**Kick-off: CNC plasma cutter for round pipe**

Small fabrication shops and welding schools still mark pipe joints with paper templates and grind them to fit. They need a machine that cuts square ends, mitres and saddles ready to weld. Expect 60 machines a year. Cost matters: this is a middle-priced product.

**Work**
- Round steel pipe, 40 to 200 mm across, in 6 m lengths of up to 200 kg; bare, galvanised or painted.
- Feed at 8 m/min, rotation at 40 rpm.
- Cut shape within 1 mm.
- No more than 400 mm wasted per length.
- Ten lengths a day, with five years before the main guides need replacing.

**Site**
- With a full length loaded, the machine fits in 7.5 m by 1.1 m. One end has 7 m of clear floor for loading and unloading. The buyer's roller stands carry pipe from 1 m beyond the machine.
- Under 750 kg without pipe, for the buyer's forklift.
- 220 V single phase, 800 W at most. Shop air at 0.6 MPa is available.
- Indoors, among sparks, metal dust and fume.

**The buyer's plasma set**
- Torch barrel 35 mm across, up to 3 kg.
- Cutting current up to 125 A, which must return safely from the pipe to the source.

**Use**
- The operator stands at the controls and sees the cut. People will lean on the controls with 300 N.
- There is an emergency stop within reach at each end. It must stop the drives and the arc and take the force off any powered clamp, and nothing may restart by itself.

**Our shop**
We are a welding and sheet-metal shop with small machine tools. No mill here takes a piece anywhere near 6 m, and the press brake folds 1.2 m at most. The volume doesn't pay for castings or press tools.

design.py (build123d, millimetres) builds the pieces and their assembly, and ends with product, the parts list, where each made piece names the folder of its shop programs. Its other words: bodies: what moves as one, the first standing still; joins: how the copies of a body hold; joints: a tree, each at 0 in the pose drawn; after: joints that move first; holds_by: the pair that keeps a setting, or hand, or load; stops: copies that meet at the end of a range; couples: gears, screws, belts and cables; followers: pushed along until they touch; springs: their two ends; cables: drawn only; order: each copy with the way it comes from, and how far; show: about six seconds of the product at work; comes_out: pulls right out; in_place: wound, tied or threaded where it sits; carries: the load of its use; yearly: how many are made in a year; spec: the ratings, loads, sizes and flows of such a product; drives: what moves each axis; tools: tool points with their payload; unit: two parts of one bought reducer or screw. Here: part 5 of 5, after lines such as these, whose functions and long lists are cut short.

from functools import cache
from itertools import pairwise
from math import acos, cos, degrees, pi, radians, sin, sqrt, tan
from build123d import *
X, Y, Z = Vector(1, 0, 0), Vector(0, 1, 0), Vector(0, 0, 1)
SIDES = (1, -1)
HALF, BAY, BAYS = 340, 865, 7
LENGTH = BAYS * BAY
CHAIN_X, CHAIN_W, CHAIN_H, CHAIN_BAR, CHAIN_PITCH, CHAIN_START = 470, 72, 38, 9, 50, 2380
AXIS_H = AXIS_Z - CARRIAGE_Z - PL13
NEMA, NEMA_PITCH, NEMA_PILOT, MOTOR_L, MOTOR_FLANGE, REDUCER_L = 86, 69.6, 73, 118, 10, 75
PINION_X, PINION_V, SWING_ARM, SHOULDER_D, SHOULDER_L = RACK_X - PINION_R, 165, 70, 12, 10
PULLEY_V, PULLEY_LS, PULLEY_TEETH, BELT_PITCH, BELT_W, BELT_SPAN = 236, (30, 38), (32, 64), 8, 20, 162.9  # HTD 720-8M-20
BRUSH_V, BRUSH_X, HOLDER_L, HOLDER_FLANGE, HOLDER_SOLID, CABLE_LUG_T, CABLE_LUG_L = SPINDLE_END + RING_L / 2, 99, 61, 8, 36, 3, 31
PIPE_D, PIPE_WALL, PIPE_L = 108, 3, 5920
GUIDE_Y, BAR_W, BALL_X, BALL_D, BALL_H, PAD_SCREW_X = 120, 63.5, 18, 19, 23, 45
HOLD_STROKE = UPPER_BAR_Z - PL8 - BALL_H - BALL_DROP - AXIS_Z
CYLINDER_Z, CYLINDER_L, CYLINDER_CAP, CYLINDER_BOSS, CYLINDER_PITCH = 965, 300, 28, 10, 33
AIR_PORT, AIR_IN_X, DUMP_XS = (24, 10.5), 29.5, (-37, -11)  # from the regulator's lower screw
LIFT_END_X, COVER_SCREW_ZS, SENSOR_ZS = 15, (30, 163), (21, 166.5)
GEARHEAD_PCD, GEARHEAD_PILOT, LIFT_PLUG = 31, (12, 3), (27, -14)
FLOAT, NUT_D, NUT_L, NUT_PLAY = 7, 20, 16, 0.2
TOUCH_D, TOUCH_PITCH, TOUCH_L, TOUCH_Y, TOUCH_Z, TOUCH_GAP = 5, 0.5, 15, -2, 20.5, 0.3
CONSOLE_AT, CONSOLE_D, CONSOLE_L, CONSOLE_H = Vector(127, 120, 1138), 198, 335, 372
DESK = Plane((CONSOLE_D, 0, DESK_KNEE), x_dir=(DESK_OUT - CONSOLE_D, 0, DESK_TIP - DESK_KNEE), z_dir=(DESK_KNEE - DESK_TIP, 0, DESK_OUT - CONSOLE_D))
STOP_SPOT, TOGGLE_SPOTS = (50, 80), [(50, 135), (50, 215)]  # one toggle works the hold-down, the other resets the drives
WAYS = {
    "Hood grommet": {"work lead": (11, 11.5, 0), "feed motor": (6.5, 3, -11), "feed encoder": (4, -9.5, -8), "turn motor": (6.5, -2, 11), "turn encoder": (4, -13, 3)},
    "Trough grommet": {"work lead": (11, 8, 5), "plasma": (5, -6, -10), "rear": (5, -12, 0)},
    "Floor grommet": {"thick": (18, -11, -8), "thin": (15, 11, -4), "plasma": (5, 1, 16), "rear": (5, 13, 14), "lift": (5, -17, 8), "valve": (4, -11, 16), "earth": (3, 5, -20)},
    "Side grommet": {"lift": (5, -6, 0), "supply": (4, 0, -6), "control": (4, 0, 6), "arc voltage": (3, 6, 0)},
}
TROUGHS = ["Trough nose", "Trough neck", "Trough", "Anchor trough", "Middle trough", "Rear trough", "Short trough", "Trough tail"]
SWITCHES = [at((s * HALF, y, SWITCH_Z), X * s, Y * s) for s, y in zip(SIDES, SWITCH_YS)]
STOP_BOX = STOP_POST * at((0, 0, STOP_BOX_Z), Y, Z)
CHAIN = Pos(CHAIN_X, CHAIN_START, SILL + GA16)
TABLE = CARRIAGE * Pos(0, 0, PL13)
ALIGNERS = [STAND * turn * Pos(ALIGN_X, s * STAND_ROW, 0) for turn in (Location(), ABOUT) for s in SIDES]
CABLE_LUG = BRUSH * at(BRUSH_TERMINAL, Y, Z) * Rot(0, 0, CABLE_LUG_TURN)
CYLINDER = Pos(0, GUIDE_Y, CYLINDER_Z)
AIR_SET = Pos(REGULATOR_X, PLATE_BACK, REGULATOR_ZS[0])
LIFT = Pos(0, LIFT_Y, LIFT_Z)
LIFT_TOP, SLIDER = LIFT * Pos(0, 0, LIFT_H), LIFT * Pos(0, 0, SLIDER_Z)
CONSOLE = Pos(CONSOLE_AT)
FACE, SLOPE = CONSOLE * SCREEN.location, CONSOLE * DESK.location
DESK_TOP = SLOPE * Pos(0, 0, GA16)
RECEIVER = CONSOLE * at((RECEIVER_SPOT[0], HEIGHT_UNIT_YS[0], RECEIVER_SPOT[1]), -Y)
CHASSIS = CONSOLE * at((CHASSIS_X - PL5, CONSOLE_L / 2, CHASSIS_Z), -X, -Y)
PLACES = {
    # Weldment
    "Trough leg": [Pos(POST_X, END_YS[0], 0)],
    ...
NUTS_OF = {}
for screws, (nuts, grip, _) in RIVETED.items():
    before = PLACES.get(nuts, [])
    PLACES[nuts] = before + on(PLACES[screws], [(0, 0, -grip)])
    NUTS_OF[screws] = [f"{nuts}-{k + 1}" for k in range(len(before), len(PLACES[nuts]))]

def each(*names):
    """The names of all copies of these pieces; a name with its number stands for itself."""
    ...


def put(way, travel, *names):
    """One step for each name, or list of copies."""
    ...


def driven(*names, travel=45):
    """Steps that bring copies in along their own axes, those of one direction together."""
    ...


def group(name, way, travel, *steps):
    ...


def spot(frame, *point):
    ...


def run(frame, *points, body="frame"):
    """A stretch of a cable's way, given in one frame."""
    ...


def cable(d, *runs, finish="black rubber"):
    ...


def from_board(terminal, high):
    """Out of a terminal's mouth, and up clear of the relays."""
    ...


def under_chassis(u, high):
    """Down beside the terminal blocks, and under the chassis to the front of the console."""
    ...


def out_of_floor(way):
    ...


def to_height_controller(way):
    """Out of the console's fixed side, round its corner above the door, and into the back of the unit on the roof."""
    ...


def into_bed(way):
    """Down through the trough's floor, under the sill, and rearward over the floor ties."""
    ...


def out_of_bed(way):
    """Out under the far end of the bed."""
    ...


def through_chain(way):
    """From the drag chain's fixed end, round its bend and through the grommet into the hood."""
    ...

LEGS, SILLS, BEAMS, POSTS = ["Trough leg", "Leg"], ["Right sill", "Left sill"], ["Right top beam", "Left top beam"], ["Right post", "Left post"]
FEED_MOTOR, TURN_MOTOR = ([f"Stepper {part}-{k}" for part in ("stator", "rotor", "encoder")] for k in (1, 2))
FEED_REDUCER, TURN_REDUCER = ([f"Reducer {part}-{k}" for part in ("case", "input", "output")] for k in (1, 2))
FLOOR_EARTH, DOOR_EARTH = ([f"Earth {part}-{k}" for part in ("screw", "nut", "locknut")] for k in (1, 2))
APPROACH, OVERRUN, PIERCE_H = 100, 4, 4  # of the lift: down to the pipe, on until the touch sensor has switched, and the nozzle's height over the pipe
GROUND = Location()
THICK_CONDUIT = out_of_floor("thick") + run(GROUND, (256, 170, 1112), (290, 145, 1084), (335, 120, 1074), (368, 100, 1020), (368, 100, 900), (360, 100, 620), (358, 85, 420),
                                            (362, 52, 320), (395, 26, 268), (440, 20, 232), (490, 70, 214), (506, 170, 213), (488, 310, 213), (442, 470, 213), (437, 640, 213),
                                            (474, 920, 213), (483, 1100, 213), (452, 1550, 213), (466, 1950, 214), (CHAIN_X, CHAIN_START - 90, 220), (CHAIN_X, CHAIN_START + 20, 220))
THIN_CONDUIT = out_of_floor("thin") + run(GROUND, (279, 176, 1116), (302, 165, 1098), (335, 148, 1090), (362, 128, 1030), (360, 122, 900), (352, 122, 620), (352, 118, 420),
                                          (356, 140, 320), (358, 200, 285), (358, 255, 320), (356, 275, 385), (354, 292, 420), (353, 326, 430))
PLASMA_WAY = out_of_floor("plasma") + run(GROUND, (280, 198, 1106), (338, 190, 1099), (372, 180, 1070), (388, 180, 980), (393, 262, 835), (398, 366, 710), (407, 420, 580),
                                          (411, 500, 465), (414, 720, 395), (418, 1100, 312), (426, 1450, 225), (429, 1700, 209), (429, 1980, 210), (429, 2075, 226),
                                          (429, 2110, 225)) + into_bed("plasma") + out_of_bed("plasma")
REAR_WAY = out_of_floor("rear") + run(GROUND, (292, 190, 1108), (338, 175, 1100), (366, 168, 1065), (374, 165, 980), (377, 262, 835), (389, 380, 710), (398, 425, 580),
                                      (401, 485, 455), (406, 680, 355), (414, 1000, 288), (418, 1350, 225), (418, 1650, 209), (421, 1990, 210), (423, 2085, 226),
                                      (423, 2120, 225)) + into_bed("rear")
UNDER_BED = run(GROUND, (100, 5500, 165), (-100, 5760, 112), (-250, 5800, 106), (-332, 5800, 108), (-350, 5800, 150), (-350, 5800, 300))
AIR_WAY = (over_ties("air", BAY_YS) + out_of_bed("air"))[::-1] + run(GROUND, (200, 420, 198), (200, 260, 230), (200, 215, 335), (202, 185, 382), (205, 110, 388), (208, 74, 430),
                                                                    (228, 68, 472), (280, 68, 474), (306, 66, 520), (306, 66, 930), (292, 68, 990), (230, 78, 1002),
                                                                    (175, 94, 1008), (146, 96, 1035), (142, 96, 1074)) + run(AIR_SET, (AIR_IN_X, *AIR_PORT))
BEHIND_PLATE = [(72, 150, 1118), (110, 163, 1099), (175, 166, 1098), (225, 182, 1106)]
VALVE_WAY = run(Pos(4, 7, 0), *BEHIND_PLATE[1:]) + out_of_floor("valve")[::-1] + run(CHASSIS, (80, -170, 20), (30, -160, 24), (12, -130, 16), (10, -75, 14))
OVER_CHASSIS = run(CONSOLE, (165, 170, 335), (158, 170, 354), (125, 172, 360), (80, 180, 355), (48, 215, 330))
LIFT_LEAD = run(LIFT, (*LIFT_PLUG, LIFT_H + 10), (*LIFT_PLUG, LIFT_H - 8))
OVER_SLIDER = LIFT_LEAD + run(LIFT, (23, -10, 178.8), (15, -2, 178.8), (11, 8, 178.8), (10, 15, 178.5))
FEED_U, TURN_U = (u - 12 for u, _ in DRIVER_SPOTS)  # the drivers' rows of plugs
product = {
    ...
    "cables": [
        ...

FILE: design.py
        cable(4, from_board("stop", 34), run(CHASSIS, (0, -52, 44)), under_chassis(21, 44), run(CONSOLE, (185, 90, 42)), run(DESK_TOP, (*STOP_SPOT, -40))),
        cable(4, from_board("reset", 29), run(CHASSIS, (-5, -58, 37)), under_chassis(10, 36), run(CONSOLE, (200, 190, 42)), run(SLOPE, (*TOGGLE_SPOTS[1], -22))),
        cable(5, from_board("rear stop", 42), run(CHASSIS, (-2, -54, 52), (14, -90, 56), (22, -150, 50), (70, -168, 8)), REAR_WAY, UNDER_BED[:-1],
              run(GROUND, (-352, 5820, 205), (-353, 5880, 245), (-353, 5970, 258), (-353, 6035, 264), (-353, 6064, 292), (-353, 6070, 340), (-353, 6066, 450), (-353, 6066, 850)),
              run(STOP_BOX, (-60, 0, 14), (-34, 0, 18))),
        # Controller: outputs, step and direction, height control, remote receiver, hold-down toggle, limit switches
        cable(4, from_board("cnc", 36), run(CHASSIS, (-10, 22, 40), (14, -30, 32)), under_chassis(15.5, 28), run(CHASSIS, (16, -26, -45))),
        *(cable(4, run(CHASSIS, (u, -25, 98), (u - 12, -30, 110), (u - 19, -50, 90)), under_chassis(u - 19, 62), run(CHASSIS, (u - 10, -26, -45))) for u in (FEED_U, TURN_U)),
        cable(4, OVER_CHASSIS, to_height_controller("control")),
        cable(3, OVER_CHASSIS, to_height_controller("control")[:-1], run(CONSOLE, (-16, 170, 404), (-6, 60, 406), (6, 14, 406)), run(RECEIVER, (-31, -4, 6))),
        cable(3, run(CONSOLE, (180, 125, 161), (182, 126, 110), (192, 130, 72), (212, 134, 68)), run(SLOPE, (*TOGGLE_SPOTS[0], -22))),
        cable(4, run(CONSOLE, (165, 58, 161), (155, 58, 50)), THIN_CONDUIT),
        cable(4, run(CONSOLE, (175, 90, 161), (158, 80, 50)), REAR_WAY, UNDER_BED, run(SWITCHES[1], (-125, -60, 12), (-122, -8, 13), (-99, 0, 13))),
        # Feed motor and encoder, rotation motor and encoder, work lead
        *(
            cable(WAYS["Hood grommet"][way][0], run(CHASSIS, *start, (104, -164, 30)), THICK_CONDUIT, through_chain(way), run(TABLE, *end, body="carriage"))
            for way, start, end in (
                ("feed motor", [(FEED_U, -110, 94), (FEED_U, -140, 88), (FEED_U, -158, 60)], [(294, 98, 72), (290, 140, 135), (277, 163, 163), (PINION_X + NEMA / 2, PINION_V, 168)]),
                ("feed encoder", [(FEED_U, -80, 98), (FEED_U, -100, 111), (FEED_U, -150, 96)], [(298, 76, 82), (284, 134, 170), (266, 162, 190), (PINION_X + 32, PINION_V, 191)]),
                ("turn motor", [(TURN_U, -110, 94), (TURN_U + 6, -140, 88), (75, -158, 60)], [(260, 52, 34), (180, 38, 32), (-100, 38, 32), (-160, 42, 56), (-BELT_SPAN, 45, AXIS_H - NEMA / 2)]),
                ("turn encoder", [(TURN_U, -80, 98), (TURN_U, -100, 111), (TURN_U + 16, -150, 96)], [(260, 44, 42), (180, 30, 40), (-100, 30, 40), (-160, 24, 66), (-BELT_SPAN, 19, AXIS_H - 32)]),
            )
        ),
        cable(11, (into_bed("work lead") + out_of_bed("work lead"))[::-1], run(CHAIN, (-26, -228, 38), (-24, -180, 46), (-23, -70, 23), (-23, 30, 19)), through_chain("work lead"),
              run(TABLE, (240, 88, 60), (150, 106, 90), (122, 156, 138), (110, 214, 172), body="carriage"), run(CABLE_LUG, (0, -CABLE_LUG_L, CABLE_LUG_T), body="carriage")),
        # Arc start and divided arc voltage; like the work lead, they end under the bed's far end, where the user's plasma source stands
        cable(3, PLASMA_WAY[::-1], run(CHASSIS, (76, -166, 20), (34, -154, 70), (12, -120, 106), (4, -20, 112), (-22, 35, 110)), to_height_controller("arc voltage")),
        cable(5, PLASMA_WAY[::-1], run(CHASSIS, (80, -168, 12), (30, -158, 60), (14, -120, 72), (8, -20, 60), (-4, 22, 50)), from_board("arc", 40)[::-1]),
        # Lift: its cable, and the leads from the plug to the motor and the sensors
        cable(5, run(LIFT_TOP, (*LIFT_PLUG, 20), (28, -11, 42), (34, 18, 50)), run(GROUND, (44, 84, 1206), (54, 120, 1165), *BEHIND_PLATE), out_of_floor("lift")[::-1],
              run(CONSOLE, (104, 62, 19), (60, 28, 24), (24, 18, 60), (22, 22, 185), (20, 60, 232), (26, 165, 275)), to_height_controller("lift")),
        cable(3, run(LIFT_TOP, (*LIFT_PLUG, 20), (27, -16, 45), (26, -14, 78), (16.5, -9.5, 90))),
        cable(2, OVER_SLIDER, run(LIFT, (8.5, 16.5, 174), (5, 17, SENSOR_ZS[1] + 2))),
        cable(2, OVER_SLIDER, run(LIFT, (10, 16.5, 173), (10, 16.8, 160), (10, 16.8, 130), (9, 16.8, 60), (0, 17, SENSOR_ZS[0] + 11))),
        cable(2, LIFT_LEAD, run(LIFT, (28, -16, 165), (30, -19, 130), (30, -19, 100), (30, -11, 90), (30, -3, 100)),  # it hangs in a loop beside the slider
              run(SLIDER, (31, -3, 0), (31, -3, TOUCH_Z - 5), (NUT_D / 2 + TOUCH_GAP + TOUCH_L, TOUCH_Y, TOUCH_Z), body="torch")),
        # Hold-down: the two valves' leads, shop air to the regulator, from its dump valve to the cylinder's valve, and to the cylinder's lower end
        cable(4, run(CYLINDER, (49, 0, 248), (53, 14, 215)), run(Pos(4, 7, 0), BEHIND_PLATE[0]), VALVE_WAY, run(CHASSIS, (-10, -58, 20)), from_board("valve", 23)[::-1]),
        cable(4, run(AIR_SET, (-24, 35, -24), (-22, 62, -16), (-6, 90, 12)), VALVE_WAY, run(CHASSIS, (8, -20, 30), (-8, 16, 56), (-45, 26, 58)), from_board("dump", 46)[::-1]),
        cable(8, AIR_WAY),
        cable(8, run(AIR_SET, (DUMP_XS[0], *AIR_PORT)), run(GROUND, (36, 96, 1098), (32, 102, 1132), (35, 117, 1185), (35, GUIDE_Y, 1213))),
        cable(6, run(CYLINDER, (41, 11, 270), (41, 32, 258), (38, 37, 215), (38, 32, 60), (44, 12, 22), (22.5, 0, CYLINDER_CAP / 2))),
    ],
    "order": [  # each weldment is drilled and coated before anything is fitted to it; screws on the moving links go in with thread locker
        {"put": ["Trough leg-1"]},
        *put(-X, 80, ["Lower cross member-1", "Upper cross member-1"], "Leg-1"),
        *put(Y, 80, SILLS, ["Leg-2", "Leg-3"], ["Lower cross member-2", "Upper cross member-2"]),
        *put(Z, 120, "Floor tie", "Upright", BEAMS),
        *put(Y, 80, each("Deck tie")[:-1]),
        *put(-Y, 80, each("Deck tie")[-1]),
        *put(-Z, 40, each("Tube cap")[:4], "Stub leg", "Foot plate"),
        *put(Z, 40, each("Tube cap")[4:8], POSTS, each("Tube cap")[8:], "Rail seat", "Rack seat", "Buffer block"),
        *put(Y, 60, "Portal plate", "Bracket pad", "Shelf prop", "Jack shelf", each("Panel strip")[2:]),
        *put(-Y, 60, each("Panel strip")[:2]),
        *put(-X, 60, "Stop post"),
        *(step for foot, nut in zip(each("Levelling foot"), each("Foot nut")) for step in group(foot.lower(), -Z, 60, put(Z, 70, foot, nut))),
        *driven(*(nut for screws in ("Switch screw", "Saddle screw", "Bracket screw", "Gusset screw") for nut in NUTS_OF[screws])),
        *driven("Cable saddle", "Saddle screw"),
        *put(X, 50, each("Side panel")[:BAYS], each("Panel shim")[: 2 * BAYS]),
        *put(-X, 50, each("Side panel")[BAYS:], each("Panel shim")[2 * BAYS :]),
        *({"put": [copy], "path": [place.z_axis.direction * 90, X * -place.position.X / 2, Y * 150 * place.z_axis.direction.Y, Z * 1400]}
          for copy, place in zip(each("Side panel screw"), PLACES["Side panel screw"])),
        *put(Z, 150, ["Front deck", "Deck", "Rear deck"], "Rail bedding", "Rail", "Rack"),
        *driven("Deck screw", "Rail screw", "Rack screw", "Buffer", travel=30),
        *put(Y, 420, "Rail block"),
        *group(
            "carriage", Z, 120,
            put(Z, 40, "Carriage plate", ["Corner post", "Panel lug", "Slot guard", "Aligning lug"]),
            put(-Z, 40, ["Striker", "Spring abutment"], "Chain arm"),
            driven("Arm screw"),
            group(
                "feed drive", -Z, 240,
                put(-Z, 40, "Swing plate", "Spring lug"),
                put(Z, 60, FEED_REDUCER), driven(*each("Feed reducer screw")[:2]),
                put(Z, 60, FEED_MOTOR), driven(*each("Stepper screw")[:4], travel=130),
                put(-Z, 50, "Pinion"), driven("Hub set screw-1", travel=10),
                put(-Z, 50, "Pinion guard"), driven(*each("Feed reducer screw")[2:]),
            ),
            driven("Shoulder screw", travel=30),
            put(-Z, 40, "Mesh spring", "Spring washer", "Spring nut"),
            driven("Spring screw", travel=90),
        ),
        *driven("Block screw"),
        *group(
            "headstock", Z, 300,
            put(Z, 90, "Stand base", "Stand cheek", "Barrel"),
            driven("Levelling screw", "Bearing cup"),
            group("spindle shaft", -Y, 320, put(-Y, 320, "Bearing cap-1", "Lip seal-1", "Spindle"), put(Y, 280, "Bearing cone-1")),
            put(Y, 120, "Bearing cone-2", "Bearing cap-2", "Lip seal-2"), driven("Cap screw"),
            put(Y, 120, "Spacer"), driven("Spindle key"), put(Y, 80, "Spindle pulley", "Locknut", "Slip ring"), driven("Ring screw"),
            put(-Y, 30, "Back plate"), driven("Nose screw"),
            put(-Y, 30, ["Chuck", "Chuck jaw"]), driven("Chuck screw"),
        ),
        *driven("Stand washer", "Stand screw"),
        *(step for screw, nut, place in zip(each("Aligning screw"), each("Aligning nut"), ALIGNERS) for way in [place.x_axis.direction]
          for step in group(screw.lower(), way, 20, put(-way, 30, screw, nut))),  # a test bar in the chuck is clocked true to the rails, and all is locked
        *group(
            "turn drive", Z, 280,
            put(-Y, 60, "Motor mount", TURN_REDUCER), driven("Turn reducer screw"),
            put(-Y, 60, TURN_MOTOR), driven(*each("Stepper screw")[4:], travel=130),
            put(Y, 50, "Motor pulley"), driven("Hub set screw-2"),
        ),
        *driven("Mount washer", "Mount screw"),
        {"put": ["Belt-1"], "in_place": "wound"},  # it is endless, and is laid over the flanges with the motor slid in
        *group("brush gear", Y, 60, put(-X, 30, "Brush bracket", "Brush insulator", ["Brush holder", "Carbon brush"]), driven("Insulator screw", "Brush screw")),
        *driven("Brush foot screw", "Cable lug", "Terminal screw"),
        *put(Z, 280, "Hood", "Hood front"), *put(Y, 30, "Hood back"), *driven("Hood screw", travel=12), *put(X, 20, "Hood grommet"),
        *put(Z, 110, ["Jack housing", "Jack screw", "Jack wheel", "Jack worm"], "Guide bush"),
        *driven("Jack foot screw", "Bush screw"),
        *put(Y, 40, "Handwheel"), *driven("Wheel set screw", "Wheel handle", travel=20),
        *put(Z, 120, "Guide rod", "Lower bar"), *driven("Bar screw"),
        *put(Z, 30, ["Ball pad-1", "Side stop"]), *driven(*each("Pad screw")[:2], "Side stop screw", *each("Ball unit")[:2]),
        *put(-Y, 40, "End panel-1"), *put(Y, 40, "End panel-2"), *driven("End panel screw"),
        *group(
            "lift", -Y, 40,
            put(-Y, 30, "Lift back", ["Lift bottom", "Lift sensor", "Lift rail"]), driven(*each("Lift end screw")[:2], "Sensor screw", "Lift rail screw"),
            put(Z, 200, ["Lift bearing outer", "Lift bearing inner"], "Lift screw"),
            put(Z, 60, ["Lift block", "Lift nut"], "Slider"), driven("Slider screw", "Touch sensor", "Sensor nut"),
            put(Z, 40, "Lift coupling", "Thrust washer"),
            group("lift head", Z, 40, put(Z, 30, "Lift top", ["Lift gearhead", "Lift motor", "Lift motor bell", "Lift motor shaft"], "Lift plug"), driven("Gearhead screw")),
            driven(*each("Lift end screw")[2:], "Coupling screw"),
            group("ram", -Y, 30, put(Y, 30, "Ram", "Float pin")), put(-Y, 30, "Torch clamp"), driven("Ram screw", "Clamp screw", "Clamp stud"),
            put(-Y, 70, "Lift cover", "Torch sleeve", "Clamp cap"), driven("Clamp nut", "Cover screw"),
        ),
        *driven("Lift mount washer", "Lift mount screw"),
        *put(Y, 40, "Cylinder foot", ["Air regulator", "Dump valve"], "Slide bedding", "Slide rail"), *driven("Foot screw", "Regulator screw", "Slide rail screw"),
        *put(Y, 60, ["Cylinder", "Piston rod", "Stop sleeve", "Solenoid valve"]), *driven("Cylinder screw", "Sleeve set screw"),
        *put(Z, 120, "Slide block"),
        *group(
            "upper guide", -Z, 80,
            put(Z, 30, "Upper bar", ["Guide link", "Floating joint"]), driven("Link foot screw"),
            put(-Z, 30, ["Ball pad-2", "Outer pad"]), driven(*each("Pad screw")[2:], "Outer pad screw", *each("Ball unit")[2:]),
        ),
        *driven("Link screw"),
        *put(Y, 40, "Console bracket"), *driven("Gusset screw", "Inner gusset screw", "Bond screw-2"),
        *group(
            "console", Z, 100,
            put(X, 40, "Console floor", "Console front"), put(-Y, 30, "Console side"), put(Y, 30, "Console fan side"),
            put(-X, 160, "Chassis strip", "Door strip"), driven(*(nut for screws in ("Controller screw", "Console screw", "Desk screw", "Main switch screw") for nut in NUTS_OF[screws])),
            put(-Z, 20, "Floor grommet"), driven("Gland", *FLOOR_EARTH, "Desk stud"),
            put(Y, 70, "Side grommet", ["Main switch", "Main switch knob"]), driven("Main switch screw"),
            group("desk", DESK.z_dir, 50, put(-DESK.z_dir, 32, "Desk plate", "Drive switch"), driven("Drive switch nut", "Stop button", "Stop button nut")), driven("Desk screw"),
            put(Z, 20, "Height controller"), driven("Roof screw", "Remote receiver"),
            put(X, 70, ["Controller", "Controller screen"]), driven("Controller screw"),
            group(
                "chassis", -X, 150,
                put(-X, 30, "Chassis", ["Drive supply", "Mains filter", "Stepper driver", "DIN rail", "Board spacer"]), driven("Unit screw", "Bond screw-1"),
                put(-X, 110, "Relay board"), driven("Board screw"),
                put(-X, 20, ["Breaker", "Contactor", "Control supply", "Terminal block"]),
            ),
            driven("Chassis screw"),
            put(-X, 100, "Fan"), driven("Filter frame-1", "Fan screw"),
            group("door", -X, 30, put(X, 20, "Console door", "Door gasket"), driven(*DOOR_EARTH, *NUTS_OF["Outlet screw"], "Filter frame-2", "Outlet screw")),
            driven("Door screw", "Filter mat", "Filter cover"),
        ),
        *driven("Console screw"),
        *put(X, 40, "Trough bracket"), *driven("Bracket screw", *NUTS_OF["Trough screw"]),
        *put(Z, 80, TROUGHS), *driven("Trough screw", "Trough grommet"),
        *driven("Splice plate", "Splice screw", "Splice nut", travel=20),
        *put(Y, LENGTH - CHAIN_START, ["Chain run", "Chain bend"]),
        *driven("Anchor screw", "Chain screw"),
        *(step for k, side in enumerate(SIDES, 1) for step in put(X * side, 30, [f"Limit switch-{k}", f"Limit lever-{k}"])),
        *driven("Switch screw", "Stop box", "Stop box screw"),
        *put(Z, 100, "Mains plug"),
        *put(-Y, PIPE_L, "Pipe"),
    ],
    "show": [
        {"move": {"hold-down": -HOLD_STROKE}, "seconds": 0.7},
        {"move": {"feed": -1400, "lift": 2 * PIERCE_H - APPROACH}, "seconds": 1.5},
        {"move": {"lift": -APPROACH}, "seconds": 0.2},
        {"move": {"lift": -APPROACH - OVERRUN, "float": OVERRUN}, "seconds": 0.15},
        {"move": {"lift": -APPROACH, "float": 0}, "seconds": 0.15},
        {"move": {"lift": PIERCE_H - APPROACH}, "seconds": 0.15},
        {"move": {"rotation": 180, "feed": -1400 - PIPE_D}, "seconds": 1.2, "steady": True},
        {"move": {"rotation": 360, "feed": -1400}, "seconds": 1.2, "steady": True},
        {"move": {"lift": 0, "hold-down": 0, "feed": 0}, "seconds": 1.5},
    ],
    "carries": [{"on": ["Ball unit-1", "Ball unit-2"], "newtons": 1000}, {"on": ["Chuck-1"], "newtons": 1000}],
    "spec": {
        "grams": 650000,
        "volts": 220,
        "watts": 800,
        "loads": [{"joint": "feed", "newtons": 400}, {"joint": "rotation", "newton_metres": 40}, {"joint": "lift", "newtons": 150},
                  {"on": "Console front-1", "newtons": 300, "way": -Z, "at": spot(SLOPE, 140, CONSOLE_L / 2, 0)}],
    },
}
